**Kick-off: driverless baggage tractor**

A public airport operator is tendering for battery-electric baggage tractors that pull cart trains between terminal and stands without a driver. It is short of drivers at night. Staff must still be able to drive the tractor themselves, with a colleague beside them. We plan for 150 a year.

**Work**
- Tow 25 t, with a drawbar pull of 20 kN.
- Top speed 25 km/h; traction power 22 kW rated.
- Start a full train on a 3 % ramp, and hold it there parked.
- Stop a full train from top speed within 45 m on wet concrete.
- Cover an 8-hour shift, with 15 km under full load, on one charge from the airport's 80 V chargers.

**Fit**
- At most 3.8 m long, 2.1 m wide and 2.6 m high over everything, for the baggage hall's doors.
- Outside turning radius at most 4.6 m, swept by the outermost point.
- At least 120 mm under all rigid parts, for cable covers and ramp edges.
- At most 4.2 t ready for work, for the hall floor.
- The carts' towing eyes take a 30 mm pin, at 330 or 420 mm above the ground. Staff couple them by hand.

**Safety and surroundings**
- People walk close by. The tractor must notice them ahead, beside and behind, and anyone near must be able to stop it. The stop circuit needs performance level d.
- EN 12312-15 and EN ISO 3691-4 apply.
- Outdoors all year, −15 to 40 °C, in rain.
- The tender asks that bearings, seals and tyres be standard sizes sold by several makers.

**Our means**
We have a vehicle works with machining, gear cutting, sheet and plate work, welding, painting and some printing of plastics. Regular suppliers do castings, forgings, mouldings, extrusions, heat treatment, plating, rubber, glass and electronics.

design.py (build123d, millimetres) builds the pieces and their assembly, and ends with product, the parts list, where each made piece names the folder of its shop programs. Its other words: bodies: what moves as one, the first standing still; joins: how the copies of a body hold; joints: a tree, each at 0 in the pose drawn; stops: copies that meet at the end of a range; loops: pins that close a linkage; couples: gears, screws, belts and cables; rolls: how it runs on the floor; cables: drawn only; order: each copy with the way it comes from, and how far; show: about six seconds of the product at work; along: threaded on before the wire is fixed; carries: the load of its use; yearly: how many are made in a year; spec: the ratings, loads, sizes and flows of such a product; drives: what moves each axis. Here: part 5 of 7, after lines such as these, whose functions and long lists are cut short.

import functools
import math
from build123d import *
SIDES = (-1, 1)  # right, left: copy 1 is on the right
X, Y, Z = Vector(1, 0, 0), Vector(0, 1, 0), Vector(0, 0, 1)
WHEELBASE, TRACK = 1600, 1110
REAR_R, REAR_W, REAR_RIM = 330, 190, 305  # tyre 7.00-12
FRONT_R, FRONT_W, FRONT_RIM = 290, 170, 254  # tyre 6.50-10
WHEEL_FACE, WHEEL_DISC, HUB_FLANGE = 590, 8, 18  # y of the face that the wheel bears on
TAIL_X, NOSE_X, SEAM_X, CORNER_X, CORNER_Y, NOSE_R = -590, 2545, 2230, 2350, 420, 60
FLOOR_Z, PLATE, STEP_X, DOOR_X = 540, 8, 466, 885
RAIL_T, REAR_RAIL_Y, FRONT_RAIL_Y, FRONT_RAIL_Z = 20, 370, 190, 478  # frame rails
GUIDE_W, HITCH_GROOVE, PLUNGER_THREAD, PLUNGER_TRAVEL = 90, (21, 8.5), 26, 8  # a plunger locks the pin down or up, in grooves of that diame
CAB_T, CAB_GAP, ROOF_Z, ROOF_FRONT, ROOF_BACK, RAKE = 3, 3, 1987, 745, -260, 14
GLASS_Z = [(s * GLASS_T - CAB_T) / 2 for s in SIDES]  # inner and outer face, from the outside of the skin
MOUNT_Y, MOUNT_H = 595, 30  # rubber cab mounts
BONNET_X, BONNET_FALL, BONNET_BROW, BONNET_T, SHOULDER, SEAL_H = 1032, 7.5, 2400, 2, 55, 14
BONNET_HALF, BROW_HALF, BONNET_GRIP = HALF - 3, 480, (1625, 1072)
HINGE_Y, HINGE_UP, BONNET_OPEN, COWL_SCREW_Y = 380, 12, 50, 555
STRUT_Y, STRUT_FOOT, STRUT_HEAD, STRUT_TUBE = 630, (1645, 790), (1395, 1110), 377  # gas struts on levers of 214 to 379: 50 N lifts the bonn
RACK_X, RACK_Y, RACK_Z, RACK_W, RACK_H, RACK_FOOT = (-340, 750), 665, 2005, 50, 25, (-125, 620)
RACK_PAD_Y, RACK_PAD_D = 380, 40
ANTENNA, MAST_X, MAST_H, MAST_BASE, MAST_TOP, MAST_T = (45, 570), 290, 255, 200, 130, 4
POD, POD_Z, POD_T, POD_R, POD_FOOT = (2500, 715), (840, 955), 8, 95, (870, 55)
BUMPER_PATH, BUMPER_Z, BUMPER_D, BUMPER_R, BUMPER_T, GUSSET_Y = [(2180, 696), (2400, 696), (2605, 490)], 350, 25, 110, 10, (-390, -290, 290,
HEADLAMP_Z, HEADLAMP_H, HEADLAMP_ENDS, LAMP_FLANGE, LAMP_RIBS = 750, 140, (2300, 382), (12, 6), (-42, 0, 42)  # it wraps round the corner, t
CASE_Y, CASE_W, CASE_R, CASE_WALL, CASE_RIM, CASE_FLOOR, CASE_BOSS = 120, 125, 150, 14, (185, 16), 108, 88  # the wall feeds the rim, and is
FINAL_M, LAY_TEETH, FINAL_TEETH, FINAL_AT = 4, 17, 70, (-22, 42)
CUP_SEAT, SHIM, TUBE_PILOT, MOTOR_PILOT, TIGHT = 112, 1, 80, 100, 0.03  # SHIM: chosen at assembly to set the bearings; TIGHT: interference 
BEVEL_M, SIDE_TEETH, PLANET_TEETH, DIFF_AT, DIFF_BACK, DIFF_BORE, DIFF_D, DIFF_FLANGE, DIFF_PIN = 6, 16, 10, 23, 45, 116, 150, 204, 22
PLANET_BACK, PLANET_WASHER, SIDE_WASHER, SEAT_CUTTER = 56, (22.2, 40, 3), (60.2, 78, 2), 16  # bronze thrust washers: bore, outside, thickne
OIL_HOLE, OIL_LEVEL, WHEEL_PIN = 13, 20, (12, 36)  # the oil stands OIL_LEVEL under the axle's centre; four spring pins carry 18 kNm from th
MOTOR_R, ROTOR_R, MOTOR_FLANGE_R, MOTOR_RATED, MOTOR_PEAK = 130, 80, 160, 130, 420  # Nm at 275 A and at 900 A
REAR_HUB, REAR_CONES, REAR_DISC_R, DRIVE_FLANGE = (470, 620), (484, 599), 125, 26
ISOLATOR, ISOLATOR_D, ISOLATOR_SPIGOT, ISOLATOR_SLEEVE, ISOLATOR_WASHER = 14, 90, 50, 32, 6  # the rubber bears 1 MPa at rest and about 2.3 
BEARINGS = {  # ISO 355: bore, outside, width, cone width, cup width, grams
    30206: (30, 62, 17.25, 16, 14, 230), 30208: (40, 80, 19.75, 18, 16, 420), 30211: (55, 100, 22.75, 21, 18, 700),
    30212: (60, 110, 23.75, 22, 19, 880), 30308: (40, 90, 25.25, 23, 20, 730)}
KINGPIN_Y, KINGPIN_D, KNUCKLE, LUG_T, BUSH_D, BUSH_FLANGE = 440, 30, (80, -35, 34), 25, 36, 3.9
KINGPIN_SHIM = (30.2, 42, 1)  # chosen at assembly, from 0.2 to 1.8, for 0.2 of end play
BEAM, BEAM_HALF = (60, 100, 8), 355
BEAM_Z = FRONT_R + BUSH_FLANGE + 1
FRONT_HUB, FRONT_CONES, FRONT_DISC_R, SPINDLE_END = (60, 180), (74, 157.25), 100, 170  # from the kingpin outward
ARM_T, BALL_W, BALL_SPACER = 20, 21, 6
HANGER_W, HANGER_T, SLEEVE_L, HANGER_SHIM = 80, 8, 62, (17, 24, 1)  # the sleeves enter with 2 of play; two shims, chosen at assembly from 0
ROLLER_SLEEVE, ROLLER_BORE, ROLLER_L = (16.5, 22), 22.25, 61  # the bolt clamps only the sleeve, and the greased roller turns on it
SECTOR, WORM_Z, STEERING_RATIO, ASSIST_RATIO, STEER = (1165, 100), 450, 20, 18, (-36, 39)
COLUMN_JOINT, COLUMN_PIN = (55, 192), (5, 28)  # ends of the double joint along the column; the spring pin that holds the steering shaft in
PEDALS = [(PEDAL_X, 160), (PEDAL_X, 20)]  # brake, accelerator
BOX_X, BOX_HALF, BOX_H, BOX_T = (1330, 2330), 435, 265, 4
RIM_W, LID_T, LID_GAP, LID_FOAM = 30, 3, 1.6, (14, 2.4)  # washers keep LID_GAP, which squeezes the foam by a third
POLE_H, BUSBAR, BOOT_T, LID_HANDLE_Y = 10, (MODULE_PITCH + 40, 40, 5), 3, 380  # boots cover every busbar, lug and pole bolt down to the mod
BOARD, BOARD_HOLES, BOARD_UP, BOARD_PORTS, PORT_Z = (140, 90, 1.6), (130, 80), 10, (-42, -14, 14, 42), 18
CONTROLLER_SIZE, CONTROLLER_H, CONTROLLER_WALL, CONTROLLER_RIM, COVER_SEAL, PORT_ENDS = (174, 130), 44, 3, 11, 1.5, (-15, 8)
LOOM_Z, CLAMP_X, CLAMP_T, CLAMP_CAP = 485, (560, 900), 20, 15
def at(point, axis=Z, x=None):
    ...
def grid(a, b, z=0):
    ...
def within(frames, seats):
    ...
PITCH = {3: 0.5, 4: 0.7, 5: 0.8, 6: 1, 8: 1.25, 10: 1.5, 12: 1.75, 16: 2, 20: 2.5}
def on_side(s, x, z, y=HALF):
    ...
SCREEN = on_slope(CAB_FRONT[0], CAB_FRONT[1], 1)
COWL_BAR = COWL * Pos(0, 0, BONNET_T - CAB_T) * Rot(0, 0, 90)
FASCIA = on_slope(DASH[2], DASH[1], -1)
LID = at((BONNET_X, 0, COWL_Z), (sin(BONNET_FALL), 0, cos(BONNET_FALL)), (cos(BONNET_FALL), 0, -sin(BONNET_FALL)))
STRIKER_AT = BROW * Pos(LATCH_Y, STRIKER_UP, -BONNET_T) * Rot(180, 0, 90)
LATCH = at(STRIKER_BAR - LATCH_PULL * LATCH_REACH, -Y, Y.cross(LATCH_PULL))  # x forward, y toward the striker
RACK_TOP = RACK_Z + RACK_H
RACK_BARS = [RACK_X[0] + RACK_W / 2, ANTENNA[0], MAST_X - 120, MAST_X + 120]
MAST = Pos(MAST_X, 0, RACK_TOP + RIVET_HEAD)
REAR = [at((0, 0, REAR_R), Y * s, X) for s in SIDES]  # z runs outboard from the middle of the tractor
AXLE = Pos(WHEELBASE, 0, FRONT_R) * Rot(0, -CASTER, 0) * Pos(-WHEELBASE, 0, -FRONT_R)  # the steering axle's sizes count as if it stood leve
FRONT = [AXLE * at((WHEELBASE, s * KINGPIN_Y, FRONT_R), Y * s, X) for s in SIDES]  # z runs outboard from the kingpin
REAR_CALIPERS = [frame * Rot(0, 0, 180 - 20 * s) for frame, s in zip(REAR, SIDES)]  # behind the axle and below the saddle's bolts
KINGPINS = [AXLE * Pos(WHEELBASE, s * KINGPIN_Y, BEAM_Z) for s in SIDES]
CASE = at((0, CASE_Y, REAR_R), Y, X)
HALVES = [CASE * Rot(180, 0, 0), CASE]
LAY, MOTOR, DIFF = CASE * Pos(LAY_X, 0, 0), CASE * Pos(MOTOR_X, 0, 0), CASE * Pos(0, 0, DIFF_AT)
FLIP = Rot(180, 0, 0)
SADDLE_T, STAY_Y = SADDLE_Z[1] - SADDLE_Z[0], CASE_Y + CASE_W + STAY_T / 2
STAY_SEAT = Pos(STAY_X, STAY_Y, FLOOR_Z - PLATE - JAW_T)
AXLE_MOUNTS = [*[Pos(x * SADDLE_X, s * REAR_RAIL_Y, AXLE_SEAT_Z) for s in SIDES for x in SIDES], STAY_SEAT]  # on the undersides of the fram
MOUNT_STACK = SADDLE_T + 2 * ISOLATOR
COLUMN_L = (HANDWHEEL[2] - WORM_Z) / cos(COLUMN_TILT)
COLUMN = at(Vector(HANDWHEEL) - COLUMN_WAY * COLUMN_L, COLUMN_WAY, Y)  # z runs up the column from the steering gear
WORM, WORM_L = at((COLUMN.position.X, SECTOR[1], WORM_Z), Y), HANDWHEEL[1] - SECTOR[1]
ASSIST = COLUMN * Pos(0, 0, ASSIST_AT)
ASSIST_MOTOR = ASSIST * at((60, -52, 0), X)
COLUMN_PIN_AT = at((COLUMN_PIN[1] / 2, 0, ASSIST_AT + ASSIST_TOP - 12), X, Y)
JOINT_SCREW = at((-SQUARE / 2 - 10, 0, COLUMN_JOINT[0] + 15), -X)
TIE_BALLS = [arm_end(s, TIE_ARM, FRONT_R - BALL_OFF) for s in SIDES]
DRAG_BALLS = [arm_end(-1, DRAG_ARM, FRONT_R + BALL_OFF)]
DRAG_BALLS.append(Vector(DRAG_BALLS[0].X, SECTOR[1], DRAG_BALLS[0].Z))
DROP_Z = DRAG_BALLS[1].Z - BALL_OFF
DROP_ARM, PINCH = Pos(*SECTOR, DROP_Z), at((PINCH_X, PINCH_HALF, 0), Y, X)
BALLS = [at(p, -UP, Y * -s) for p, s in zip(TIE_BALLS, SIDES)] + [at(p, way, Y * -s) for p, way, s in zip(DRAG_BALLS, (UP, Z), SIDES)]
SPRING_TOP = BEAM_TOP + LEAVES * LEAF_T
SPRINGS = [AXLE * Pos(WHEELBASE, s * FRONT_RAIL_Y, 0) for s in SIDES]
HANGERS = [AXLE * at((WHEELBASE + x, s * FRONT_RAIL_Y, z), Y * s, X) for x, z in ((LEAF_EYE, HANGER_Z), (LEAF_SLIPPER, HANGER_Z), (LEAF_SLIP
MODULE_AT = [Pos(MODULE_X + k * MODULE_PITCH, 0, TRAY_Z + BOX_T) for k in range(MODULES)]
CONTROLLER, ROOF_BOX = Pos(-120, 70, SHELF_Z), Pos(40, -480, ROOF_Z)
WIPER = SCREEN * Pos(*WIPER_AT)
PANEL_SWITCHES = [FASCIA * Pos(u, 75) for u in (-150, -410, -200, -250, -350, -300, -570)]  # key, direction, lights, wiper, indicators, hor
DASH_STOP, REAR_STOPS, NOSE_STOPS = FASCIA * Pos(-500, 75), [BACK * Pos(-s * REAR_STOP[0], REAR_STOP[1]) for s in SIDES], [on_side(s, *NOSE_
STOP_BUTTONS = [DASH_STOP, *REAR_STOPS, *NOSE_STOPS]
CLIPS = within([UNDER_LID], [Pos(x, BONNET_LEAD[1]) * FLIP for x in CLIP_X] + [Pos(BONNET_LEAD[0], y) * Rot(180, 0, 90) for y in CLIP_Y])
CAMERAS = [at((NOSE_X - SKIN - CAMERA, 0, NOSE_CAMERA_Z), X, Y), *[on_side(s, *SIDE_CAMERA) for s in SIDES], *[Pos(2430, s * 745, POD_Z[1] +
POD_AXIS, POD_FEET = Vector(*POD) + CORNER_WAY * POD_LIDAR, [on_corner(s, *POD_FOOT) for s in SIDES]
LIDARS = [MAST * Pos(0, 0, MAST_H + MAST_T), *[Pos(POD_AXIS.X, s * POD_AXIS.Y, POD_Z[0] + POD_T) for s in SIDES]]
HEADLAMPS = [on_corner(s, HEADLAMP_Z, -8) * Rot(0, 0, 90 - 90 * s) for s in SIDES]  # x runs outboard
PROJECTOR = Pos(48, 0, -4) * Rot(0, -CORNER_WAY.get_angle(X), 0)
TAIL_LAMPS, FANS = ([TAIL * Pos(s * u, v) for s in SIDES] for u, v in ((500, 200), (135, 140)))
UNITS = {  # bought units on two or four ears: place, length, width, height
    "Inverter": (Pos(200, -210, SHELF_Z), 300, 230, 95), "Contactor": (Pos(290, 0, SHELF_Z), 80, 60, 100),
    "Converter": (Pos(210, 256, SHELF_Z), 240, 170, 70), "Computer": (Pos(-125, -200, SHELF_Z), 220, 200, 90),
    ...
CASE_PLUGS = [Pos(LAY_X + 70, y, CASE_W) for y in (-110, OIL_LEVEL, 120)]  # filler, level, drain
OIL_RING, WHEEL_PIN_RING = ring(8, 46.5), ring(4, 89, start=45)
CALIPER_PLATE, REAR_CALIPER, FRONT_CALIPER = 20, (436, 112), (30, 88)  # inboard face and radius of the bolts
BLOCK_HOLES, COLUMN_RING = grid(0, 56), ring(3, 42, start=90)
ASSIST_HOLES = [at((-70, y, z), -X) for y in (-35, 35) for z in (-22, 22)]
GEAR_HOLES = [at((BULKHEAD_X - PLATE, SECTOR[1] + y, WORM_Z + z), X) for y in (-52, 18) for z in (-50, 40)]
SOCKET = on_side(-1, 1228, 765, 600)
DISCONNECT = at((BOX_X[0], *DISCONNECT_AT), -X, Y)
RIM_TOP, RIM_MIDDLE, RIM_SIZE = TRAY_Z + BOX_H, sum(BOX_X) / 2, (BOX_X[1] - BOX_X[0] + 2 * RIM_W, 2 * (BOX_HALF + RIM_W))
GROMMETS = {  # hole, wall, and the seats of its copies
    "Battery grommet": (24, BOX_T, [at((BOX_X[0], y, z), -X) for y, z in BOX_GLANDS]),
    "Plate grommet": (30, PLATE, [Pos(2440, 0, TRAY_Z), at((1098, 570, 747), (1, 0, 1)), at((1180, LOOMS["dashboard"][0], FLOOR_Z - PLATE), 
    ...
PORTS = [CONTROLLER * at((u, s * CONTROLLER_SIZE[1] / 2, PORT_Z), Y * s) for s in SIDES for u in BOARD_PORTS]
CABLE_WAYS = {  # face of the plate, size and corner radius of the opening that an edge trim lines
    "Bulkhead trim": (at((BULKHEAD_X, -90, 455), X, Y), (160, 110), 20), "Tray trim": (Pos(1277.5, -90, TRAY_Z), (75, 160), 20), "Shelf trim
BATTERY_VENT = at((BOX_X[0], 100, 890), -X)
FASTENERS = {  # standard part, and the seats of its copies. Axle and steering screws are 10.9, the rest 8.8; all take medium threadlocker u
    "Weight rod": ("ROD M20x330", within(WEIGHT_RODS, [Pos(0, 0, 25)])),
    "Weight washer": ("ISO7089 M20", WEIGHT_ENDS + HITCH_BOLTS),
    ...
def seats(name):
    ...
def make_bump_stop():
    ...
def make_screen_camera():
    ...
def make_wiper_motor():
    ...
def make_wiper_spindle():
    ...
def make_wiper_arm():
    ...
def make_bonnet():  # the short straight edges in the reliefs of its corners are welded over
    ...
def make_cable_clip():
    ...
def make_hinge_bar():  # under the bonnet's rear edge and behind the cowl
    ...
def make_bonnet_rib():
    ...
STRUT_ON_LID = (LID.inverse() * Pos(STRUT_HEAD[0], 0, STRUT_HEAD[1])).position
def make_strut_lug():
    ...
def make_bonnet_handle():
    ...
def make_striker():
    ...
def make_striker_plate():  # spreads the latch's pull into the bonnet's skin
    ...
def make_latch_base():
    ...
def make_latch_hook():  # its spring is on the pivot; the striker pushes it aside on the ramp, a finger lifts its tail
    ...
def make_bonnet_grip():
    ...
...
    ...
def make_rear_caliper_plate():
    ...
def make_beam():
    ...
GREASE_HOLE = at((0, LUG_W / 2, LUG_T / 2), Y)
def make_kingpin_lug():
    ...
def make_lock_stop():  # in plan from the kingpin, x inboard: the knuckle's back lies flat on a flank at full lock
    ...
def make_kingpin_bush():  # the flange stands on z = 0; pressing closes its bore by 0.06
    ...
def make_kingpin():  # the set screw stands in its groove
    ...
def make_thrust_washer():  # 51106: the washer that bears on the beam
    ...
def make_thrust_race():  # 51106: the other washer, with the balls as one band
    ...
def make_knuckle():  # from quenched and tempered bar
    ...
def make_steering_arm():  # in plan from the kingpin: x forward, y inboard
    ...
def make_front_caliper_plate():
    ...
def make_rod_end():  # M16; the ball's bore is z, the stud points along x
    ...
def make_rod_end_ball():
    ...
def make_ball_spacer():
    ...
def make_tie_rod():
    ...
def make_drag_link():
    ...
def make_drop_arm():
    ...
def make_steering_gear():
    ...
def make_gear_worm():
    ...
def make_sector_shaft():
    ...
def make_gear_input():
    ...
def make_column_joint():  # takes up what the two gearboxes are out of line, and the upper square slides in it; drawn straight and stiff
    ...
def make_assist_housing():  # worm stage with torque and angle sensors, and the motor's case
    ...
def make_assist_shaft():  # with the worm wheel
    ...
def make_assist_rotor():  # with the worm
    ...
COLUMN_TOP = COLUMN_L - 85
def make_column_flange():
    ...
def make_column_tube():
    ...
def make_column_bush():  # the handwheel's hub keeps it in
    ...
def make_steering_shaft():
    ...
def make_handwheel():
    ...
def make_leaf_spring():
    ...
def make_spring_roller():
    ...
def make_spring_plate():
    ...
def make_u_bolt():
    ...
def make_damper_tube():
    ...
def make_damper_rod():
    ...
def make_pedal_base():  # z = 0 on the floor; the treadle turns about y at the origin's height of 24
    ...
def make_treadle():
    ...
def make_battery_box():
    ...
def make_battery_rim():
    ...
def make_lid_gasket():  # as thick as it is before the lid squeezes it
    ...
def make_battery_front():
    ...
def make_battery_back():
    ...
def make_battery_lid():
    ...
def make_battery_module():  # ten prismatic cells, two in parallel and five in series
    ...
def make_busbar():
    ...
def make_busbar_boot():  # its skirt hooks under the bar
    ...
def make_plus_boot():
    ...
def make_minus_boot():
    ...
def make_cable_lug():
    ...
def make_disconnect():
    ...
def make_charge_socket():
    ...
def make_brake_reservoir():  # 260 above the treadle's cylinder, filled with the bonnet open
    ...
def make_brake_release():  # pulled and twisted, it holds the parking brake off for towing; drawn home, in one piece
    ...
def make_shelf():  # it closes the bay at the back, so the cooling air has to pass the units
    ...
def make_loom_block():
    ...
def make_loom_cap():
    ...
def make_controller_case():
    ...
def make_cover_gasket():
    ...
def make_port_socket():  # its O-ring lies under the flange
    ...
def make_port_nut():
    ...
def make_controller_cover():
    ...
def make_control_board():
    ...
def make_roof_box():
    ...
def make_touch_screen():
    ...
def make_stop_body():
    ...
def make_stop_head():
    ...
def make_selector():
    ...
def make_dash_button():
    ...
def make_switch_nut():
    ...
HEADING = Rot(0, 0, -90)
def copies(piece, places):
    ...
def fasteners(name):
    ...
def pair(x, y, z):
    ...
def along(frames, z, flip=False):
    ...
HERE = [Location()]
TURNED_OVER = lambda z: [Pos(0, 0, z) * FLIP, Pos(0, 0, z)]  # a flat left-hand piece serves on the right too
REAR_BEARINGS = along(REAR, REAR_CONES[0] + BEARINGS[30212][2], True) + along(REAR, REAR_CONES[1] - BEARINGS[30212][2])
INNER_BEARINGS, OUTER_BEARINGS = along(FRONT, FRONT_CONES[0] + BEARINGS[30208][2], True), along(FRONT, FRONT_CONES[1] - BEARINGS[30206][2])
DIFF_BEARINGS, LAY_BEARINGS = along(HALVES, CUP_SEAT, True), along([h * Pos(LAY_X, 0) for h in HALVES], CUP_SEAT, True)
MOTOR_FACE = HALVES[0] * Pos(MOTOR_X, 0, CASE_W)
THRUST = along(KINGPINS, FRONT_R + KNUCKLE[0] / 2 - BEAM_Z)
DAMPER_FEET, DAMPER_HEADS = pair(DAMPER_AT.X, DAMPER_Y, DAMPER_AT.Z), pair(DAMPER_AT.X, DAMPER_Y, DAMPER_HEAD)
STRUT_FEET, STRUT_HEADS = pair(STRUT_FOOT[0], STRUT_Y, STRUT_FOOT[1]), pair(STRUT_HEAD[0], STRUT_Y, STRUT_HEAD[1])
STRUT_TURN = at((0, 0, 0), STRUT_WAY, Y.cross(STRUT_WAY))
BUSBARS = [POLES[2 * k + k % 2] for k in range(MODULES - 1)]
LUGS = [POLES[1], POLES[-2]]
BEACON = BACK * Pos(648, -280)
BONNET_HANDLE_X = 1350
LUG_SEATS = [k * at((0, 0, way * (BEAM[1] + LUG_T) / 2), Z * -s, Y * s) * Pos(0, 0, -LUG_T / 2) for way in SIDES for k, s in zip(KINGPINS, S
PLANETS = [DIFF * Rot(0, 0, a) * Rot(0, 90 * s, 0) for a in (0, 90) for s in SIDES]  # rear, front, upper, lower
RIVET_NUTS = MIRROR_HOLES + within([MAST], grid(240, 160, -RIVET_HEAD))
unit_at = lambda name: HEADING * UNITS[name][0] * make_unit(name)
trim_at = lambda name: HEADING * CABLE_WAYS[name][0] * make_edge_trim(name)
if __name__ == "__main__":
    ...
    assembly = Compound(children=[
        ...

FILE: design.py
        HEADING * SCREEN * Pos(125, -225, GLASS_Z[0]) * make_screen_camera(),  # Screen camera-1
        HEADING * WIPER * make_wiper_motor(),  # Wiper motor-1
        HEADING * WIPER * make_wiper_spindle(),  # Wiper spindle-1
        HEADING * WIPER * make_wiper_arm(),  # Wiper arm-1

        HEADING * make_bonnet(),  # Bonnet-1
        *copies(make_hinge_bar(), [LID, COWL_BAR]),  # Hinge bar
        HEADING * LID * at((STRUT_ON_LID.X, 5 + PLATE - STRUT_Y, -BONNET_T - 15), Y, Z) * make_bonnet_rib(),  # Bonnet rib-1
        *copies(make_strut_lug(), [LID * at(STRUT_ON_LID + Y * s * (STRUT_Y - 5), Y * -s, -Z) for s in SIDES]),  # Strut lug
        HEADING * LID * Pos(BONNET_HANDLE_X, 0) * make_bonnet_handle(),  # Bonnet handle-1
        HEADING * STRIKER_AT * make_striker(),  # Striker-1
        HEADING * STRIKER_AT * make_striker_plate(),  # Striker plate-1
        HEADING * make_latch_base(),  # Latch base-1
        HEADING * LATCH * make_latch_hook(),  # Latch hook-1
        *copies(make_bonnet_grip(), [on_side(s, *BONNET_GRIP, BONNET_HALF) for s in SIDES]),  # Bonnet grip
        HEADING * make_bonnet_seal(),  # Bonnet seal-1
        *copies(make_hinge_base(), pair(0, HINGE_Y, 0)),  # Hinge base
        *copies(make_hinge_strap(), pair(0, HINGE_Y, 0)),  # Hinge strap
        *copies(make_strut_tube(), within(STRUT_HEADS, [STRUT_TURN])),  # Strut tube
        *copies(make_strut_rod(), within(STRUT_FEET, [STRUT_TURN])),  # Strut rod
        *copies(make_strut_pin(), [at(p.position + Y * s * way * 5, Y * -s * way) for ends, way in ((STRUT_FEET, 1), (STRUT_HEADS, -1)) for p, s in zip(ends, SIDES)]),  # Strut pin

        *copies(make_rack_foot(), [Pos(x, s * RACK_Y, ROOF_Z + CAB_T) for x in RACK_FOOT for s in SIDES]),  # Rack foot
        *copies(make_rack_pad(), pair(RACK_X[1] - RACK_W / 2, RACK_PAD_Y, ROOF_Z + CAB_T)),  # Rack pad
        *copies(make_rack_rail(), [at((RACK_X[0], s * RACK_Y, RACK_Z + RACK_H / 2), X, Z) for s in SIDES]),  # Rack rail
        *copies(make_rack_bar(), [at((RACK_BARS[0], RACK_W / 2 - RACK_Y, RACK_Z + RACK_H / 2), Y, Z)]),  # Rack bar
        *copies(make_rack_bar(), [at((RACK_X[1] - RACK_W / 2, RACK_W / 2 - RACK_Y, RACK_Z + RACK_H / 2), Y, Z)]),  # Rack front bar
        HEADING * at((RACK_BARS[1], RACK_W / 2 - RACK_Y, RACK_Z + RACK_H / 2), Y, Z) * make_antenna_bar(),  # Antenna bar-1
        *copies(make_mast_bar(), [at((x, RACK_W / 2 - RACK_Y, RACK_Z + RACK_H / 2), Y, Z) for x in RACK_BARS[2:]]),  # Mast bar
        *copies(make_antenna(), pair(*ANTENNA, RACK_TOP)),  # Antenna
        HEADING * MAST * make_mast_base(),  # Mast base-1
        *copies(make_mast_face(), MAST_WALLS[:2]),  # Mast face
        *copies(make_mast_cheek(), MAST_WALLS[2:]),  # Mast cheek
        HEADING * MAST * Pos(0, 0, MAST_H) * make_mast_top(),  # Mast top-1
        *copies(make_lidar(), LIDARS),  # Lidar
        *copies(make_lidar_window(), LIDARS),  # Lidar window
        *copies(make_pod_floor(), TURNED_OVER(POD_Z[0] + POD_T / 2)),  # Pod floor
        *copies(make_pod_wall(), POD_FEET),  # Pod wall
        *copies(make_pod_roof(), TURNED_OVER(POD_Z[1] + POD_T / 2)),  # Pod roof
        *copies(make_pod_trim(), TURNED_OVER(POD_Z[1] + POD_T / 2)),  # Pod trim
        *copies(make_pod_foot(), POD_FEET),  # Pod foot
        *copies(make_camera(), CAMERAS[3:]),  # Pod camera
        *copies(make_side_camera(), CAMERAS[1:3]),  # Side camera
        HEADING * CAMERAS[0] * make_nose_camera(),  # Nose camera-1
        *copies(make_camera_hood(), CAMERAS[1:3]),  # Camera hood
        HEADING * BEACON * make_beacon_base(),  # Beacon base-1
        HEADING * BEACON * make_beacon_lens(),  # Beacon lens-1
        *copies(make_headlamp(), TURNED_OVER(HEADLAMP_Z)),  # Headlamp
        *copies(make_headlamp_lens(), within(HEADLAMPS, [PROJECTOR])),  # Headlamp lens
        *copies(make_tail_lamp(), TAIL_LAMPS),  # Tail lamp
        HEADING * make_bumper_tube(),  # Bumper tube-1
        HEADING * make_bumper_shelf(),  # Bumper shelf-1
        HEADING * make_bumper_back(),  # Bumper back-1
        *copies(make_bumper_gusset(), [Pos(NOSE_X + BUMPER_T, y, SHELF_TOP) for y in GUSSET_Y]),  # Bumper gusset
        HEADING * make_edge_carrier(),  # Edge carrier-1
        HEADING * make_edge_rail(),  # Edge rail-1
        HEADING * make_safety_edge(),  # Safety edge-1
        *copies(make_tube_plug(), [at(BUMPER_LINE[k], -X) for k in (-1, 0)]),  # Tube plug
        *copies(make_rail_plug(), [at((x, s * RACK_Y, RACK_Z + RACK_H / 2), X * way, Z) for x, way in zip(RACK_X, SIDES) for s in SIDES]),  # Rail plug

        *copies(make_rear_tyre(), along(REAR, TRACK / 2)),  # Rear tyre
        *copies(make_rear_rim(), along(REAR, TRACK / 2)),  # Rear rim
        *copies(make_front_tyre(), along(FRONT, TRACK / 2 - KINGPIN_Y)),  # Front tyre
        *copies(make_front_rim(), along(FRONT, TRACK / 2 - KINGPIN_Y)),  # Front rim
        *copies(make_rear_hub(), REAR),  # Rear hub
        *copies(make_front_hub(), FRONT),  # Front hub
        *copies(make_wheel_stud(), along(seats("Wheel nut"), -WHEEL_DISC - HUB_FLANGE)),  # Wheel stud
        *copies(make_hub_cap(), along(FRONT, FRONT_HUB[1])),  # Hub cap
        *copies(make_rear_disc(), along(REAR, REAR_HUB[0])),  # Rear disc
        *copies(make_front_disc(), along(FRONT, FRONT_HUB[0])),  # Front disc
        *copies(make_rear_caliper(), REAR_CALIPERS),  # Rear caliper
        *copies(make_front_caliper(), FRONT),  # Front caliper
        *copies(make_bearing_cup(30212), REAR_BEARINGS),  # Rear bearing cup
        *copies(make_bearing_cone(30212), REAR_BEARINGS),  # Rear bearing cone
        *copies(make_bearing_cup(30208), INNER_BEARINGS),  # Inner bearing cup
        *copies(make_bearing_cone(30208), INNER_BEARINGS),  # Inner bearing cone
        *copies(make_bearing_cup(30206), OUTER_BEARINGS),  # Outer bearing cup
        *copies(make_bearing_cone(30206), OUTER_BEARINGS),  # Outer bearing cone
        *copies(make_rear_seal(), along(REAR, REAR_HUB[0] + 1)),  # Rear seal
        *copies(make_front_seal(), along(FRONT, FRONT_HUB[0] + 1)),  # Front seal
        *copies(make_rear_hub_nut(), along(REAR, REAR_CONES[1])),  # Rear hub nut
        *copies(make_front_hub_nut(), along(FRONT, FRONT_CONES[1])),  # Front hub nut

        HEADING * HALVES[0] * make_motor_half(),  # Motor half-1
        HEADING * HALVES[1] * make_cover_half(),  # Cover half-1
        *copies(make_oil_plug(), within([CASE], CASE_PLUGS[1:])),  # Oil plug
        HEADING * CASE * CASE_PLUGS[0] * make_vent_plug(),  # Vent plug-1
        HEADING * MOTOR_FACE * make_motor_stator(),  # Motor stator-1
        HEADING * MOTOR_FACE * make_motor_rotor(),  # Motor rotor-1
        HEADING * MOTOR_FACE * make_parking_brake(),  # Parking brake-1
        HEADING * MOTOR * make_motor_pinion(),  # Motor pinion-1
        *copies(make_end_washer(), [MOTOR * Pos(0, 0, PINION_AT[1]), Pos(*SECTOR, DROP_Z - ARM_T / 2 - 5)]),  # End washer
        HEADING * LAY * Rot(0, 0, 180) * make_first_wheel(),  # First wheel-1
        HEADING * LAY * make_layshaft(),  # Layshaft-1
        *copies(make_bearing_cup(30308), LAY_BEARINGS),  # Layshaft bearing cup
        *copies(make_bearing_cone(30308), LAY_BEARINGS),  # Layshaft bearing cone
        HEADING * LAY * Pos(0, 0, CUP_SEAT) * washer(70, BEARINGS[30308][1] - 0.3, SHIM),  # Layshaft shim-1
        HEADING * CASE * make_final_wheel(),  # Final wheel-1
        HEADING * CASE * make_differential_cup(),  # Differential cup-1
        HEADING * HALVES[0] * make_differential_lid(),  # Differential lid-1
        *copies(make_bearing_cup(30211), DIFF_BEARINGS),  # Differential bearing cup
        *copies(make_bearing_cone(30211), DIFF_BEARINGS),  # Differential bearing cone
        HEADING * CASE * Pos(0, 0, CUP_SEAT) * washer(80, BEARINGS[30211][1] - 0.3, SHIM),  # Differential shim-1
        HEADING * PLANETS[1] * make_cross_pin(),  # Cross pin-1
        *copies(make_half_pin(), PLANETS[2:]),  # Half pin
        HEADING * DIFF * make_thrust_block(),  # Thrust block-1
        *copies(make_side_gear(), [DIFF * FLIP, DIFF]),  # Side gear
        *copies(make_planet(), within(PLANETS, [Rot(0, 0, 180 / PLANET_TEETH)])),  # Planet
        *copies(washer(*PLANET_WASHER), along(PLANETS, PLANET_SEAT, True)),  # Planet washer
        *copies(washer(*SIDE_WASHER), along([DIFF * FLIP, DIFF], DIFF_BACK + 0.1)),  # Side washer
        *copies(spring_pin(*WHEEL_PIN), within([CASE * Pos(0, 0, FINAL_AT[1] + 12)], WHEEL_PIN_RING)),  # Final wheel pin
        HEADING * REAR[0] * make_right_half_shaft(),  # Right half shaft-1
        HEADING * REAR[1] * make_left_half_shaft(),  # Left half shaft-1
        *copies(make_drive_flange(), along(REAR, REAR_HUB[1])),  # Drive flange
        *copies(make_drive_cap(), along(REAR, REAR_HUB[1] + DRIVE_FLANGE)),  # Drive cap
        HEADING * REAR[0] * make_right_axle_tube(),  # Right axle tube-1
        HEADING * REAR[1] * make_left_axle_tube(),  # Left axle tube-1
        *copies(make_tube_flange(), along(HALVES, CASE_W)),  # Tube flange
        *copies(make_saddle(), pair(0, REAR_RAIL_Y, REAR_R)),  # Saddle
        *copies(make_isolator(), along(AXLE_MOUNTS, -ISOLATOR) + along(AXLE_MOUNTS, -ISOLATOR - SADDLE_T, True)),  # Isolator
        *copies(make_isolator_sleeve(), along(AXLE_MOUNTS, -MOUNT_STACK)),  # Isolator sleeve
        *copies(make_isolator_washer(), along(AXLE_MOUNTS, -MOUNT_STACK, True)),  # Isolator washer
        HEADING * make_torque_stay(),  # Torque stay-1
        HEADING * STAY_SEAT * Pos(0, 0, -ISOLATOR) * make_stay_foot(),  # Stay foot-1
        *copies(make_rear_caliper_plate(), along(REAR_CALIPERS, REAR_CALIPER[0])),  # Rear caliper plate

        HEADING * AXLE * at((WHEELBASE, -BEAM_HALF, BEAM_Z), Y, X) * make_beam(),  # Beam-1
        *copies(make_kingpin_lug(), LUG_SEATS),  # Kingpin lug
        *copies(make_grease_nipple(), within(LUG_SEATS, [GREASE_HOLE])),  # Grease nipple
        *copies(make_lock_stop(), [AXLE * at((WHEELBASE, s * KINGPIN_Y, FRONT_R), Z, Y * -s) for s in SIDES]),  # Lock stop
        *copies(make_kingpin_bush(), along(KINGPINS, -BEAM[1] / 2) + along(KINGPINS, BEAM[1] / 2, True)),  # Kingpin bush
        *copies(washer(*KINGPIN_SHIM), along(KINGPINS, BUSH_FLANGE - BEAM[1] / 2)),  # Kingpin shim
        *copies(make_kingpin(), KINGPINS),  # Kingpin
        *copies(make_thrust_washer(), THRUST),  # Thrust washer
        *copies(make_thrust_race(), THRUST),  # Thrust race
        *copies(make_knuckle(), FRONT),  # Knuckle
        *copies(make_steering_arm(), within(FRONT, [Rot(-90, 0, 0)])),  # Steering arm
        *copies(make_front_caliper_plate(), along(FRONT, FRONT_CALIPER[0])),  # Front caliper plate
        *copies(make_rod_end(), BALLS),  # Rod end
        *copies(make_rod_end_ball(), BALLS),  # Rod end ball
        *copies(make_ball_spacer(), along(BALLS, -BALL_W / 2 - BALL_SPACER)),  # Ball spacer
        HEADING * at((TIE_BALLS[0] + TIE_BALLS[1]) / 2, Y) * make_tie_rod(),  # Tie rod-1
        HEADING * at((DRAG_BALLS[0] + DRAG_BALLS[1]) / 2, Y) * make_drag_link(),  # Drag link-1
        HEADING * DROP_ARM * make_drop_arm(),  # Drop arm-1
        HEADING * make_steering_gear(),  # Steering gear-1
        HEADING * Pos(*SECTOR) * make_sector_shaft(),  # Sector shaft-1

        HEADING * WORM * make_gear_worm(),  # Gear worm-1
        HEADING * COLUMN * make_gear_input(),  # Gear input-1
        HEADING * COLUMN * make_column_joint(),  # Column joint-1
        HEADING * ASSIST * make_assist_housing(),  # Assist housing-1
        HEADING * ASSIST * make_assist_shaft(),  # Assist shaft-1
        HEADING * ASSIST_MOTOR * make_assist_rotor(),  # Assist rotor-1
        HEADING * ASSIST * Pos(0, 0, 40) * make_column_flange(),  # Column flange-1
        HEADING * COLUMN * make_column_tube(),  # Column tube-1
        HEADING * COLUMN * Pos(0, 0, COLUMN_TOP) * make_column_bush(),  # Column bush-1
        HEADING * COLUMN * make_steering_shaft(),  # Steering shaft-1
        HEADING * COLUMN * COLUMN_PIN_AT * spring_pin(*COLUMN_PIN),  # Column pin-1
        HEADING * COLUMN * Pos(0, 0, COLUMN_L) * make_handwheel(),  # Handwheel-1
        HEADING * COLUMN * Pos(0, 0, COLUMN_L - 50) * washer(9, 36, 5),  # Handwheel washer-1
        *copies(make_leaf_spring(), SPRINGS),  # Leaf spring
        *copies(make_spring_roller(), HANGERS[2:]),  # Spring roller
        *copies(washer(*ROLLER_SLEEVE, SLEEVE_L), along(HANGERS[2:], -SLEEVE_L / 2)),  # Roller sleeve
        *copies(washer(*HANGER_SHIM), within(HANGERS, along([FLIP, Location()], SLEEVE_L / 2))),  # Hanger shim
        *copies(make_spring_plate(), along(SPRINGS, SPRING_TOP)),  # Spring plate
        *copies(make_u_bolt(), within(SPRINGS, grid(0, 80))),  # U bolt
        *copies(make_bump_stop(), along(pair(WHEELBASE, FRONT_RAIL_Y, 0), FRONT_RAIL_Z, True)),  # Bump stop
        *copies(make_damper_tube(), DAMPER_FEET),  # Damper tube
        *copies(make_damper_rod(), DAMPER_HEADS),  # Damper rod
        *copies(make_damper_pin(), [at(p.position + Y * s * 15, Y * -s) for ends in (DAMPER_HEADS, DAMPER_FEET) for p, s in zip(ends, SIDES)]),  # Damper pin
        HEADING * Pos(*PEDALS[0], FLOOR_Z) * make_pedal_base(),  # Brake cylinder-1
        HEADING * Pos(*PEDALS[0], FLOOR_Z) * make_treadle(),  # Brake pedal-1
        HEADING * Pos(*PEDALS[1], FLOOR_Z) * make_pedal_base(),  # Accelerator base-1
        HEADING * Pos(*PEDALS[1], FLOOR_Z) * make_treadle(),  # Accelerator pedal-1

        HEADING * make_battery_box(),  # Battery box-1
        HEADING * Pos(BOX_X[0], 0, 0) * make_battery_back(),  # Battery back-1
        HEADING * Pos(BOX_X[1] - BOX_T, 0, 0) * make_battery_front(),  # Battery front-1
        HEADING * make_battery_rim(),  # Battery rim-1
        HEADING * make_lid_gasket(),  # Lid gasket-1
        HEADING * BATTERY_VENT * make_battery_vent(),  # Battery vent-1
        HEADING * make_battery_lid(),  # Battery lid-1
        *copies(make_bonnet_handle(), [p * Rot(0, 0, 90) for p in pair(RIM_MIDDLE, LID_HANDLE_Y, RIM_TOP + LID_GAP + LID_T)]),  # Lid handle
        *copies(make_battery_module(), [p * Rot(0, 0, 180 * k) for k, p in enumerate(MODULE_AT)]),  # Battery module
        *copies(make_busbar(), BUSBARS),  # Busbar
        *copies(make_cable_lug(), LUGS),  # Cable lug
        *copies(make_busbar_boot(), BUSBARS),  # Busbar boot
        HEADING * LUGS[0] * make_plus_boot(),  # Plus boot-1
        HEADING * LUGS[1] * make_minus_boot(),  # Minus boot-1
        HEADING * DISCONNECT * make_disconnect(),  # Disconnect-1
        HEADING * SOCKET * make_charge_socket(),  # Charge socket-1
        HEADING * make_shelf(),  # Shelf-1
        unit_at("Inverter"),  # Inverter-1
        unit_at("Contactor"),  # Contactor-1
        unit_at("Charge contactor"),  # Charge contactor-1
        unit_at("Converter"),  # Converter-1
        unit_at("Safety relay"),  # Safety relay-1
        unit_at("Main relay"),  # Main relay-1
        unit_at("Steering relay"),  # Steering relay-1
        unit_at("Computer"),  # Computer-1
        unit_at("Navigation unit"),  # Navigation unit-1
        unit_at("Buffer battery"),  # Buffer battery-1
        unit_at("Front junction box"),  # Front junction box-1
        unit_at("Horn"),  # Horn-1
        unit_at("Battery manager"),  # Battery manager-1
        unit_at("Main fuse"),  # Main fuse-1
        unit_at("Brake unit"),  # Brake unit-1
        unit_at("Reversing alarm"),  # Reversing alarm-1
        HEADING * UNITS["Work lamp"][0] * make_work_lamp(),  # Work lamp-1
        HEADING * UNITS["Rear lidar"][0] * make_rear_lidar(),  # Rear lidar-1
        HEADING * UNITS["Radio stop"][0] * make_radio_stop(),  # Radio stop-1
        HEADING * UNITS["Brake reservoir"][0] * make_brake_reservoir(),  # Brake reservoir-1
        HEADING * UNITS["Brake release"][0] * make_brake_release(),  # Brake release-1
        *copies(make_filter_fan(), FANS),  # Filter fan
        HEADING * CONTROLLER * make_controller_case(),  # Controller case-1
        HEADING * CONTROLLER * make_cover_gasket(),  # Cover gasket-1
        HEADING * CONTROLLER * make_controller_cover(),  # Controller cover-1
        HEADING * CONTROLLER * Pos(0, 0, BOARD_UP) * make_control_board(),  # Control board-1
        HEADING * ROOF_BOX * make_roof_box(),  # Roof junction box-1
        HEADING * FASCIA * Pos(40, 75) * make_touch_screen(),  # Touch screen-1
        *copies(make_stop_body(), STOP_BUTTONS),  # Stop button
        *copies(make_stop_head(), STOP_BUTTONS),  # Stop button head
        HEADING * PANEL_SWITCHES[0] * make_selector(),  # Key switch-1
        HEADING * PANEL_SWITCHES[1] * make_selector(),  # Direction switch-1
        *copies(make_selector(), PANEL_SWITCHES[2:5]),  # Dash switch
        *copies(make_dash_button(), PANEL_SWITCHES[5:]),  # Dash button
        *copies(make_switch_nut(), along(STOP_BUTTONS[:3], -CAB_T, True) + along(NOSE_STOPS, -BONNET_T, True) + along(PANEL_SWITCHES, -CAB_T, True)),  # Switch nut
        *copies(make_cable_clip(), CLIPS),  # Cable clip
        *copies(make_grommet("Battery grommet"), seats("Battery grommet")),  # Battery grommet
        *copies(make_grommet("Plate grommet"), seats("Plate grommet")),  # Plate grommet
        *copies(make_grommet("Nose grommet"), seats("Nose grommet")),  # Nose grommet
        *copies(make_grommet("Camera grommet"), seats("Camera grommet")),  # Camera grommet
        *copies(make_grommet("Roof grommet"), seats("Roof grommet")),  # Roof grommet
        *copies(make_grommet("Deck grommet"), seats("Deck grommet")),  # Deck grommet
        *copies(make_grommet("Seat grommet"), seats("Seat grommet")),  # Seat grommet
        *copies(make_grommet("Rail grommet"), seats("Rail grommet")),  # Rail grommet
        *copies(make_grommet("Pod grommet"), seats("Pod grommet")),  # Pod grommet
        *copies(make_grommet("Post grommet"), seats("Post grommet")),  # Post grommet
        *copies(make_grommet("Cowl grommet"), seats("Cowl grommet")),  # Cowl grommet
        *copies(make_port_socket(), PORTS),  # Port socket
        *copies(make_port_nut(), along(PORTS, -CONTROLLER_WALL, True)),  # Port nut
        trim_at("Bulkhead trim"),  # Bulkhead trim-1
        trim_at("Tray trim"),  # Tray trim-1
        trim_at("Shelf trim"),  # Shelf trim-1
        *copies(make_loom_block(), [Pos(x, 0, 0) for x in CLAMP_X]),  # Loom block
        *copies(make_loom_cap(), [Pos(x, 0, 0) for x in CLAMP_X]),  # Loom cap
        *copies(make_rivet_nut(), RIVET_NUTS),  # Rivet nut

        *fasteners("Weight rod"),  # Weight rod
        *fasteners("Weight nut"),  # Weight nut
        *fasteners("Weight washer"),  # Weight washer
        *fasteners("Hitch bolt"),  # Hitch bolt
        *fasteners("Belly bolt"),  # Belly bolt
        *fasteners("Case screw"),  # Case screw
        *fasteners("Case dowel"),  # Case dowel
        *fasteners("Tube bolt"),  # Tube bolt
        *fasteners("Motor bolt"),  # Motor bolt
        *fasteners("Pinion screw"),  # Pinion screw
        *fasteners("Differential screw"),  # Differential screw
        *fasteners("Drive screw"),  # Drive screw
        *fasteners("Rear disc screw"),  # Rear disc screw
        *fasteners("Front disc screw"),  # Front disc screw
        *fasteners("Rear caliper bolt"),  # Rear caliper bolt
        *fasteners("Front caliper bolt"),  # Front caliper bolt
        *fasteners("Saddle bolt"),  # Saddle bolt
        *fasteners("Stay bolt"),  # Stay bolt
        *fasteners("Wheel nut"),  # Wheel nut
        *fasteners("Kingpin lock"),  # Kingpin lock
        *fasteners("Ball bolt"),  # Ball bolt
        *fasteners("Link nut"),  # Link nut
        *fasteners("Clamp nut"),  # Clamp nut
        *fasteners("Spring bolt"),  # Spring bolt
        *fasteners("Spring nut"),  # Spring nut
        *fasteners("Gear bolt"),  # Gear bolt
        *fasteners("Drop arm bolt"),  # Drop arm bolt
        *fasteners("Pinch bolt"),  # Pinch bolt
        *fasteners("Pinch nut"),  # Pinch nut
        *fasteners("Assist bolt"),  # Assist bolt
        *fasteners("Column screw"),  # Column screw
        *fasteners("Joint screw"),  # Joint screw
        *fasteners("Handwheel screw"),  # Handwheel screw
        *fasteners("Pedal screw"),  # Pedal screw
        *fasteners("Shelf screw"),  # Shelf screw
        *fasteners("Unit screw"),  # Unit screw
        *fasteners("Box unit screw"),  # Box unit screw
        *fasteners("Module screw"),  # Module screw
        *fasteners("Pole bolt"),  # Pole bolt
        *fasteners("Lid screw"),  # Lid screw
        *fasteners("Lid washer"),  # Lid washer
        *fasteners("Loom screw"),  # Loom screw
        *fasteners("Loom washer"),  # Loom washer
        *fasteners("Board screw"),  # Board screw
        *fasteners("Cover screw"),  # Cover screw
        *fasteners("Socket screw"),  # Socket screw
        *fasteners("Deck screw"),  # Deck screw
        *fasteners("Seat bolt"),  # Seat bolt
        *fasteners("Hatch screw"),  # Hatch screw
        *fasteners("Cab bolt"),  # Cab bolt
        *fasteners("Sill screw"),  # Sill screw
        *fasteners("Flap screw"),  # Flap screw
        *fasteners("Flap nut"),  # Flap nut
        *fasteners("Latch screw"),  # Latch screw
        *fasteners("Hinge screw"),  # Hinge screw
        *fasteners("Cowl screw"),  # Cowl screw
        *fasteners("Headlamp screw"),  # Headlamp screw
        *fasteners("Tail lamp screw"),  # Tail lamp screw
        *fasteners("Fan screw"),  # Fan screw
        *fasteners("Reservoir screw"),  # Reservoir screw
        *fasteners("Release screw"),  # Release screw
        *fasteners("Placard screw"),  # Placard screw
        *fasteners("Nose camera screw"),  # Nose camera screw
        *fasteners("Bumper bolt"),  # Bumper bolt
        *fasteners("Edge screw"),  # Edge screw
        *fasteners("Pod screw"),  # Pod screw
        *fasteners("Mud flap screw"),  # Mud flap screw
        *fasteners("Rack screw"),  # Rack screw
        *fasteners("Mast screw"),  # Mast screw
        *fasteners("Lidar screw"),  # Lidar screw
        *fasteners("Pod lidar screw"),  # Pod lidar screw
        *fasteners("Antenna bolt"),  # Antenna bolt
        *fasteners("Pod camera screw"),  # Pod camera screw
        *fasteners("Side camera screw"),  # Side camera screw
        *fasteners("Hood screw"),  # Hood screw
        *fasteners("Beacon screw"),  # Beacon screw
        *fasteners("Mirror screw"),  # Mirror screw
        *fasteners("Mirror lock"),  # Mirror lock
        *fasteners("Mirror nut"),  # Mirror nut
        *fasteners("Wiper screw"),  # Wiper screw
        *fasteners("Wiper nut"),  # Wiper nut
        *fasteners("Screen screw"),  # Screen screw
        *fasteners("Screen nut"),  # Screen nut
        *fasteners("Disconnect screw"),  # Disconnect screw
        *fasteners("Disconnect nut"),  # Disconnect nut
        *fasteners("Roof box screw"),  # Roof box screw
    ])


# ======== Product ========

WHITE, BLUE, BLACK, GREY = "#f1f1ee paint", "#1668c9 paint", "#1c1c1e paint", "#4a4d52 paint"
S235, S355, CASE_STEEL, ALLOY, ALUMINIUM = "mild steel S235", "structural steel S355", "case-hardening steel 16MnCr5", "alloy steel 42CrMo4", "aluminium 5052-H32"


def made(material, finish, names):
    return {name: {"folder": name.lower().replace(" ", "_"), "material": material, "finish": finish} for name in names.split(", ")}


def bought(name, finish, material, grams, *threads, **more):
    return {"bought": name, "finish": finish, "material": material, "grams": grams, **({"threads": [t for group in threads for t in group]} if threads else {}), **more}


def thread(places, d, depth, male=False, pitch=None):
    """Threads that run down from seats."""
    return [{"male": male, "d": d, "pitch": pitch or PITCH[d], "from": p.position, "to": (p * Pos(0, 0, -depth)).position} for p in places]


def bearing(name, number):
    bore, outside, width, _, _, grams = BEARINGS[number]
    text = f"ISO 355 tapered roller bearing {number}, bore {bore}, outside {outside}, width {width}"
    return {f"{name} bearing {part}": bought(text, "ground steel", "bearing steel 100Cr6", round(grams * share)) for part, share in (("cup", 0.35), ("cone", 0.65))}


def unit(text, **parts):
    return {name.replace("_", " "): bought(text, *rest) for name, rest in parts.items()}


UNDER = [FLIP]
PIECES = {
    **made(S235, WHITE, "Right side plate, Left side plate, Nose, Rear plate, Tail panel, Bulkhead, Cab ledge, Strut block, Seat deck, Seat hatch, Sill cover, Charge flap, Cab side, Cab front, Cab back, Roof, Front pillar, Rear pillar, "
           "Header, Roof bow, Cab foot, Grab handle, Rack foot, Bonnet, Hinge bar, Bonnet rib, Strut lug, Striker, Striker plate"),
    **made(S235, GREY, "Rear rail, Front rail, Axle guard, Cross member, Weight ledge, Axle seat, Stay seat, Gear plate, Floor, Tray, Rear liner, Front liner, Arch gusset, Spring hanger, Slipper hanger, Damper lug, Column bracket, Socket bracket, Counterweight, Belly plate, Dashboard, Bonnet handle, "
           "Battery box, Battery back, Battery front, Battery rim, Battery lid, Lid handle"),
    **made(S235, BLACK, "Flap strip, Rack front bar, Column flange, Column tube"),
    **made(S235, BLUE, "Rack rail, Rack bar, Antenna bar, Mast bar, Pod floor, Pod wall, Pod roof, Pod foot, Bumper tube, Bumper shelf, Bumper back, Bumper gusset, Edge carrier"),
    **made(ALUMINIUM, BLUE, "Mast base, Mast face, Mast top"), **made(ALUMINIUM, "#d5d9e0 paint", "Mast cheek"), **made(ALUMINIUM, "#e3243b paint", "Placard"), **made(ALUMINIUM, "aluminium", "Shelf"),
    **made(S355, "#e8b816 paint", "Hitch base, Hitch jaw, Hitch guide"),
    **made(S355, BLACK, "Right axle tube, Left axle tube, Tube flange, Saddle, Torque stay, Stay foot, Rear caliper plate, Beam, Kingpin lug, Lock stop, Steering arm, Front caliper plate, Drop arm, Spring plate, Drive cap, Mirror arm"),
    **made("steel C45", BLACK, "Drive flange"), **made("ductile iron", BLACK, "Rear hub, Front hub"),
    **made("steel C45", "zinc steel", "Hitch pin, Hitch collar, Tie rod, Drag link, Steering shaft, Spring roller, U bolt"),
    **made("steel C45", "steel", "Thrust block"), **made("ductile iron", "#55555a steel", "Differential cup, Differential lid"),
    **made(CASE_STEEL, "ground steel", "Motor pinion, First wheel, Layshaft, Final wheel, Cross pin, Half pin, Kingpin"),
    **made(ALLOY, "blackened steel", "Right half shaft, Left half shaft"), **made(ALLOY, BLACK, "Knuckle"),
    **made("ductile iron", GREY, "Motor half, Cover half"), **made("cast iron", "#55555a steel", "Rear disc, Front disc"),
    **made("phosphor bronze", "bronze", "Kingpin bush"), **made("acetal (POM)", "black plastic", "Column bush, Loom block, Loom cap"), **made("copper", "tin", "Busbar"),
    **made("rubber", "black rubber", "Floor mat, Mud flap, Hatch gasket, Cover gasket"), **made("PA12", "#1668c9 plastic", "Camera hood"), **made("PA12", "dark grey plastic", "Controller case, Controller cover"),
    **made("FR4", "green plastic", "Control board"),
    **{name: {"bought": kind} for name, (kind, _) in FASTENERS.items()},
    "Sill screw": {"bought": FASTENERS["Sill screw"][0], "finish": "blackened steel"},
    "Hinge screw": {"bought": FASTENERS["Hinge screw"][0], "finish": "blackened steel"},
    "Headlamp screw": {"bought": FASTENERS["Headlamp screw"][0], "finish": "blackened steel"},
    "Flap screw": {"bought": FASTENERS["Flap screw"][0], "finish": "blackened steel"},
    "Wiper nut": {"bought": FASTENERS["Wiper nut"][0], "finish": "blackened steel"},
    "Case dowel": bought("half-length grooved pin ISO 8745 10 x 24", "steel", "steel", 15),  # its grooves, which grip in the motor half, aren't drawn
    "Collar pin": bought("slotted spring pin ISO 8752 8 x 50, heavy duty, 42.76 kN", "steel", "spring steel", 11),
    "Column pin": bought("slotted spring pin ISO 8752 5 x 28, heavy duty, 17.54 kN", "steel", "spring steel", 2.6),
    "Column joint": bought("double universal joint DIN 808, 32 outside, square bores 15, 200 Nm", "blackened steel", "steel", 720, thread([JOINT_SCREW * Pos(0, 0, -2)], 8, 8)),
    "Rivet nut": bought("blind rivet nut M6, reduced head, sheet 0.5-3, steel", "zinc steel", "steel", 3.4, thread([Pos(0, 0, -7.4)], 6, 6.5)),
    "Grease nipple": bought("grease nipple M6, DIN 71412 A, straight", "zinc steel", "steel", 3.1, thread(HERE, 6, 5.5, True)),
    "Layshaft shim": bought("shim ring 70 x 90 x 1, steel, DIN 988", "steel", "steel", 19), "Differential shim": bought("shim ring 80 x 100 x 1, steel, DIN 988", "steel", "steel", 22),
    "Kingpin shim": bought("shim ring 30 x 42 x 1, steel, DIN 988", "steel", "steel", 5),
    "Hanger shim": bought("shim ring 17 x 24 x 1, steel, DIN 988", "steel", "steel", 1.8), "Roller sleeve": bought("steel spacer sleeve 16.5 x 22 x 62", "zinc steel", "steel", 81),
    **bearing("Rear", 30212), **bearing("Inner", 30208), **bearing("Outer", 30206), **bearing("Layshaft", 30308), **bearing("Differential", 30211),
    **unit("ISO 104 axial ball bearing 51106, bore 30, outside 47, height 11", Thrust_washer=("ground steel", "bearing steel 100Cr6", 26), Thrust_race=("ground steel", "bearing steel 100Cr6", 43)),
    **unit("industrial wheel, tyre 7.00-12 on a steel rim, 6 holes on 190", Rear_tyre=("#161616 rubber", "rubber NR", 34000), Rear_rim=(BLACK, S235, 13000)),
    **unit("industrial wheel, tyre 6.50-10 on a steel rim, 6 holes on 145", Front_tyre=("#161616 rubber", "rubber NR", 25000), Front_rim=(BLACK, S235, 9000)),
    **unit(f"permanent-magnet AC traction motor 80 V 22 kW, {MOTOR_RATED} Nm rated to 1600 rpm, {MOTOR_PEAK} Nm peak, 3500 rpm at most, with shaft seal, safety encoder with two outputs and spring-applied twin-disc parking brake 24 V 320 Nm with hand release",
           Motor_stator=("#8d9298 paint", "aluminium", 61000), Motor_rotor=("steel", "steel", 35000, thread([Pos(0, 0, 0.5 - CASE_W - PINION_AT[1]) * FLIP], 10, 24)), Parking_brake=(BLACK, "steel", 14000)),
    **unit("recirculating ball steering gearbox 20:1 with angle drive, 1200 Nm", Steering_gear=(BLACK, "cast iron", 17000, thread(GEAR_HOLES, 12, 22)),
           Sector_shaft=("steel", "steel", 2500, thread([Pos(0, 0, DROP_Z - ARM_T / 2 + 0.5) * FLIP], 10, 24)), Gear_worm=("steel", "steel", 1250), Gear_input=("steel", "steel", 530)),
    **unit("steering assist unit: brushless motor 24 V 800 W, 2.8 Nm rated, 4.5 Nm peak, with driver, worm gearbox 18:1, torque and angle sensors",
           Assist_housing=("aluminium", "aluminium", 4800, thread(ASSIST_HOLES, 8, 20), thread(within([Pos(0, 0, 40)], COLUMN_RING), 8, 15)), Assist_shaft=("steel", "steel", 1800), Assist_rotor=("steel", "steel", 1200)),
    **unit("ISO 12240-4 rod end with stud M16, ball bore 16, sealed", Rod_end=("zinc steel", "steel", 132, thread([at((26, 0, 0), -X)], 16, 40, True)), Rod_end_ball=("chrome", "bearing steel", 53)),
    **unit("telescopic shock absorber 44 mm with eyes, stroke 90", Damper_tube=(BLACK, "steel", 750), Damper_rod=("chrome", "steel", 450)),
    **unit("gas spring with eyes 10/22, stroke 300, length 704, 400 N", Strut_tube=(BLACK, S235, 270), Strut_rod=("chrome", "steel", 236)),
    **unit("slam latch with return spring for a 10 mm striker, 5 kN", Latch_base=(BLACK, "steel", 210), Latch_hook=(BLACK, "steel", 190)),
    **unit("treadle brake master cylinder, two circuits, with return spring", Brake_cylinder=(BLACK, "aluminium", 2200), Brake_pedal=("black plastic", "aluminium", 450)),
    **unit("electronic accelerator treadle 5 V, two channels, with return spring", Accelerator_base=(BLACK, "aluminium", 900), Accelerator_pedal=("black plastic", "aluminium", 450)),
    **unit("strap hinge 150 x 48, black", Hinge_base=(BLACK, "steel", 170), Hinge_strap=(BLACK, "steel", 130)),
    **unit("friction hinge 84 x 46, 1.5 Nm", Flap_hinge_base=(BLACK, "stainless steel 304", 90), Flap_hinge_leaf=(BLACK, "stainless steel 304", 45)),
    **unit("wiper gear motor 24 V 30 W, 8 Nm, oscillating", Wiper_motor=(BLACK, "aluminium", 1100, thread(within(grid(70, 0), [Pos(0, 0, -CAB_T)]), 6, 11)), Wiper_spindle=("steel", "stainless steel 304", 40, thread([Pos(0, 0, 41)], 6, 12, True))),
    **unit("rear view mirror 165 x 258", Mirror=("black plastic", "PP", 650, thread(UNDER, 12, 28)), Mirror_glass=("chrome", "glass", 260)),
    **unit("lidar, 16 lines, 103 x 72, 24 V 8 W", Lidar=("#2f4f86 paint", "aluminium", 760, thread(UNDER, 6, 10)), Lidar_window=("#0c1420 plastic", "PC", 70)),
    **unit("LED corner headlamp 24 V 35 W with direction indicator 4 W, 410 x 140, its adjustable projector set 37 degrees to its face", Headlamp=("#eaf0c0 plastic", "PC", 1100), Headlamp_lens=("chrome", "glass", 150)),
    **unit("LED warning lamp 24 V 6 W, amber, on a wall bracket", Beacon_base=(BLUE, "aluminium", 600, thread(within(grid(0, 240), UNDER), 6, 12)), Beacon_lens=("#f59a1b plastic", "PC", 300)),
    **unit("latching mushroom stop switch for a 22 mm hole, 24 V, two break contacts, IP67", Stop_button=("yellow plastic", "PA6", 42, thread([Pos(0, 0, -0.5)], 22, 12.5, True, 1.5)), Stop_button_head=("red plastic", "PA6", 14)),
    "Key switch": bought("key switch 22 mm, 24 V, off / manual / driverless, three contacts", "chrome", "PA6", 70, thread([Pos(0, 0, -0.5)], 22, 12.5, True, 1.5)),
    "Direction switch": bought("selector switch 22 mm, 24 V, forward / neutral / reverse", "black plastic", "PA6", 55, thread([Pos(0, 0, -0.5)], 22, 12.5, True, 1.5)),
    "Dash switch": bought("selector switch 22 mm, 24 V, three positions", "black plastic", "PA6", 55, thread([Pos(0, 0, -0.5)], 22, 12.5, True, 1.5)),
    "Dash button": bought("push button 22 mm, 24 V, one make contact", "black plastic", "PA6", 45, thread([Pos(0, 0, -0.5)], 22, 12.5, True, 1.5)),
    "Switch nut": bought("hex lock nut M22x1.5", "zinc steel", "brass", 4, thread([Pos(0, 0, 2.5)], 22, 2.5, False, 1.5)),
    "Port socket": bought("sealed panel socket M12, IP67, with leads and board plug", "nickel", "brass", 26, thread(HERE, 16, -PORT_ENDS[0], True, 1.5)),  # each of the eight has its own coding; drawn alike
    "Port nut": bought("hex lock nut M16x1.5", "nickel", "brass", 2.8, thread([Pos(0, 0, 3)], 16, 3, False, 1.5)),
    "Side gear": bought("straight bevel gear, module 6, 16 teeth, splined, hardened", "blackened steel", CASE_STEEL, 880),
    "Planet": bought("straight bevel gear, module 6, 10 teeth, flat back, bore 22 with oil grooves, hardened", "blackened steel", CASE_STEEL, 270),
    "Planet washer": bought("bronze thrust washer 22 x 40 x 3 with oil pockets", "bronze", "phosphor bronze", 23),
    "Side washer": bought("bronze thrust washer 60 x 78 x 2 with oil pockets", "bronze", "phosphor bronze", 34),
    "Final wheel pin": bought("slotted spring pin ISO 8752 12 x 36, heavy duty, 104.1 kN", "steel", "spring steel", 19),
    "Wheel nut": bought("flange wheel nut M16, smooth, class 10, DIN 6923", "zinc steel", "steel", 46, thread([Pos(0, 0, 14.8)], 16, 14.8)),
    "Rear seal": bought("rotary shaft seal 90 x 110 x 12, type A, nbr", "black rubber", "rubber NBR", 55),
    "Front seal": bought("rotary shaft seal 60 x 80 x 8, type A, nbr", "black rubber", "rubber NBR", 30),
    "Rear hub nut": bought("self-locking bearing nut KM12, M60x2", "blackened steel", "steel", 170, thread([Pos(0, 0, 11)], 60, 11, False, 2)),
    "Front hub nut": bought("self-locking bearing nut KM6, M30x1.5", "blackened steel", "steel", 43, thread([Pos(0, 0, 7)], 30, 7, False, 1.5)),
    **{name: bought(f"rubber grommet for a hole of {hole} in a wall of {wall}", "black rubber", "rubber EPDM", math.ceil(hole * (wall + 4) / 60), flexible=True) for name, (hole, wall, _) in GROMMETS.items()},  # each has a skin, pierced tight round its cables; drawn open
    **{name: bought(f"rubber edge trim for plate 8, round an opening of {a} x {b}", "black rubber", "rubber EPDM", (a + b) // 9, flexible=True) for name, (_, (a, b), _) in CABLE_WAYS.items()},
    "Battery vent": bought("snap-in vent membrane with burst relief for a hole of 20, IP67", "black rubber", "rubber EPDM", 4, flexible=True),
    "Lid gasket": bought("self-adhesive closed-cell foam strip 14 x 2.4, EPDM", "black rubber", "foam", 20),
    "Tube plug": bought("ribbed plug for tube 25 x 3", "black plastic", "LDPE", 4), "Rail plug": bought("ribbed plug for tube 50 x 25 x 3", "black plastic", "LDPE", 6),
    "Hub cap": bought("grease cap 62, drawn steel", "zinc steel", "steel DC01", 110),
    "Wheel stud": bought("wheel stud M16 x 45, knurled, 10.9", "zinc steel", "steel", 95, thread([Pos(0, 0, 45)], 16, 25, True)),
    "Oil plug": bought("screw plug DIN 908 M16x1.5 with sealing ring", "zinc steel", "steel", 24, thread(HERE, 16, 12, True, 1.5)),
    "Vent plug": bought("filler and breather plug M16x1.5 with baffle and sealing ring", "brass", "brass", 55, thread(HERE, 16, 12, True, 1.5)),
    "Rear caliper": bought("hydraulic brake caliper for a disc of 250 x 14", "#8a1d1d paint", "ductile iron", 3600, thread([Pos(REAR_CALIPER[1], 0, REAR_CALIPER[0]) * p * FLIP for p in BLOCK_HOLES], 12, 17)),
    "Front caliper": bought("hydraulic brake caliper for a disc of 200 x 14", "#8a1d1d paint", "ductile iron", 2600, thread([Pos(FRONT_CALIPER[1], 0, FRONT_CALIPER[0]) * p * FLIP for p in BLOCK_HOLES], 12, 17)),
    "Leaf spring": bought("slipper leaf spring, 5 leaves 60 x 8, 675 long, bushed eye, 320 N/mm", BLACK, "spring steel", 9400),
    "Bump stop": bought("rubber buffer 50 x 40 M10, one stud 28 mm", "black rubber", "rubber NR", 130, thread(HERE, 10, 28, True)),
    "Cab mount": bought("rubber buffer mount 50 x 30 M10, stud 28 mm and tapped hole", "black rubber", "rubber NR", 130, thread(HERE, 10, 28, True), thread([Pos(0, 0, MOUNT_H)], 10, 10)),
    "Isolator": bought("flanged rubber isolator 90 x 14, spigot 50, bore 32, 70 Shore A", "black rubber", "rubber NR", 120),
    "Isolator sleeve": bought("steel spacer sleeve 20.5 x 32 x 73", "zinc steel", "steel", 270),
    "Isolator washer": bought("large washer 21 x 90 x 6", "zinc steel", "steel", 280),
    "End washer": bought("shaft end washer 11 x 44 x 5", "zinc steel", "steel", 55),
    "Handwheel washer": bought("shaft end washer 9 x 36 x 5", "blackened steel", "steel", 36),
    "Ball spacer": bought("conical rod end spacer 16 x 30 x 6", "zinc steel", "steel", 16),
    "Damper pin": bought("shoulder screw ISO 7379 16 x 30, M12", "blackened steel", "steel", 95, thread(HERE, 12, 18, True)),
    "Strut pin": bought("shoulder screw ISO 7379 8 x 10, M6", "blackened steel", "steel", 11, thread(HERE, 6, 11, True)),
    "Hitch knob": bought("T handle 120 with stud M12", "black plastic", "PA6", 120, thread(HERE, 12, 20, True)),
    **unit("index plunger M16x1.5, pin 8, travel 8, no rest position", Hitch_lock=("zinc steel", "steel", 35, thread([Pos(0, 0, -1)], 16, PLUNGER_THREAD - 1, True, 1.5)), Lock_plunger=("black plastic", "steel", 35)),
    "Handwheel": bought("steering wheel 380, foam on steel", "black plastic", "steel", 1900),
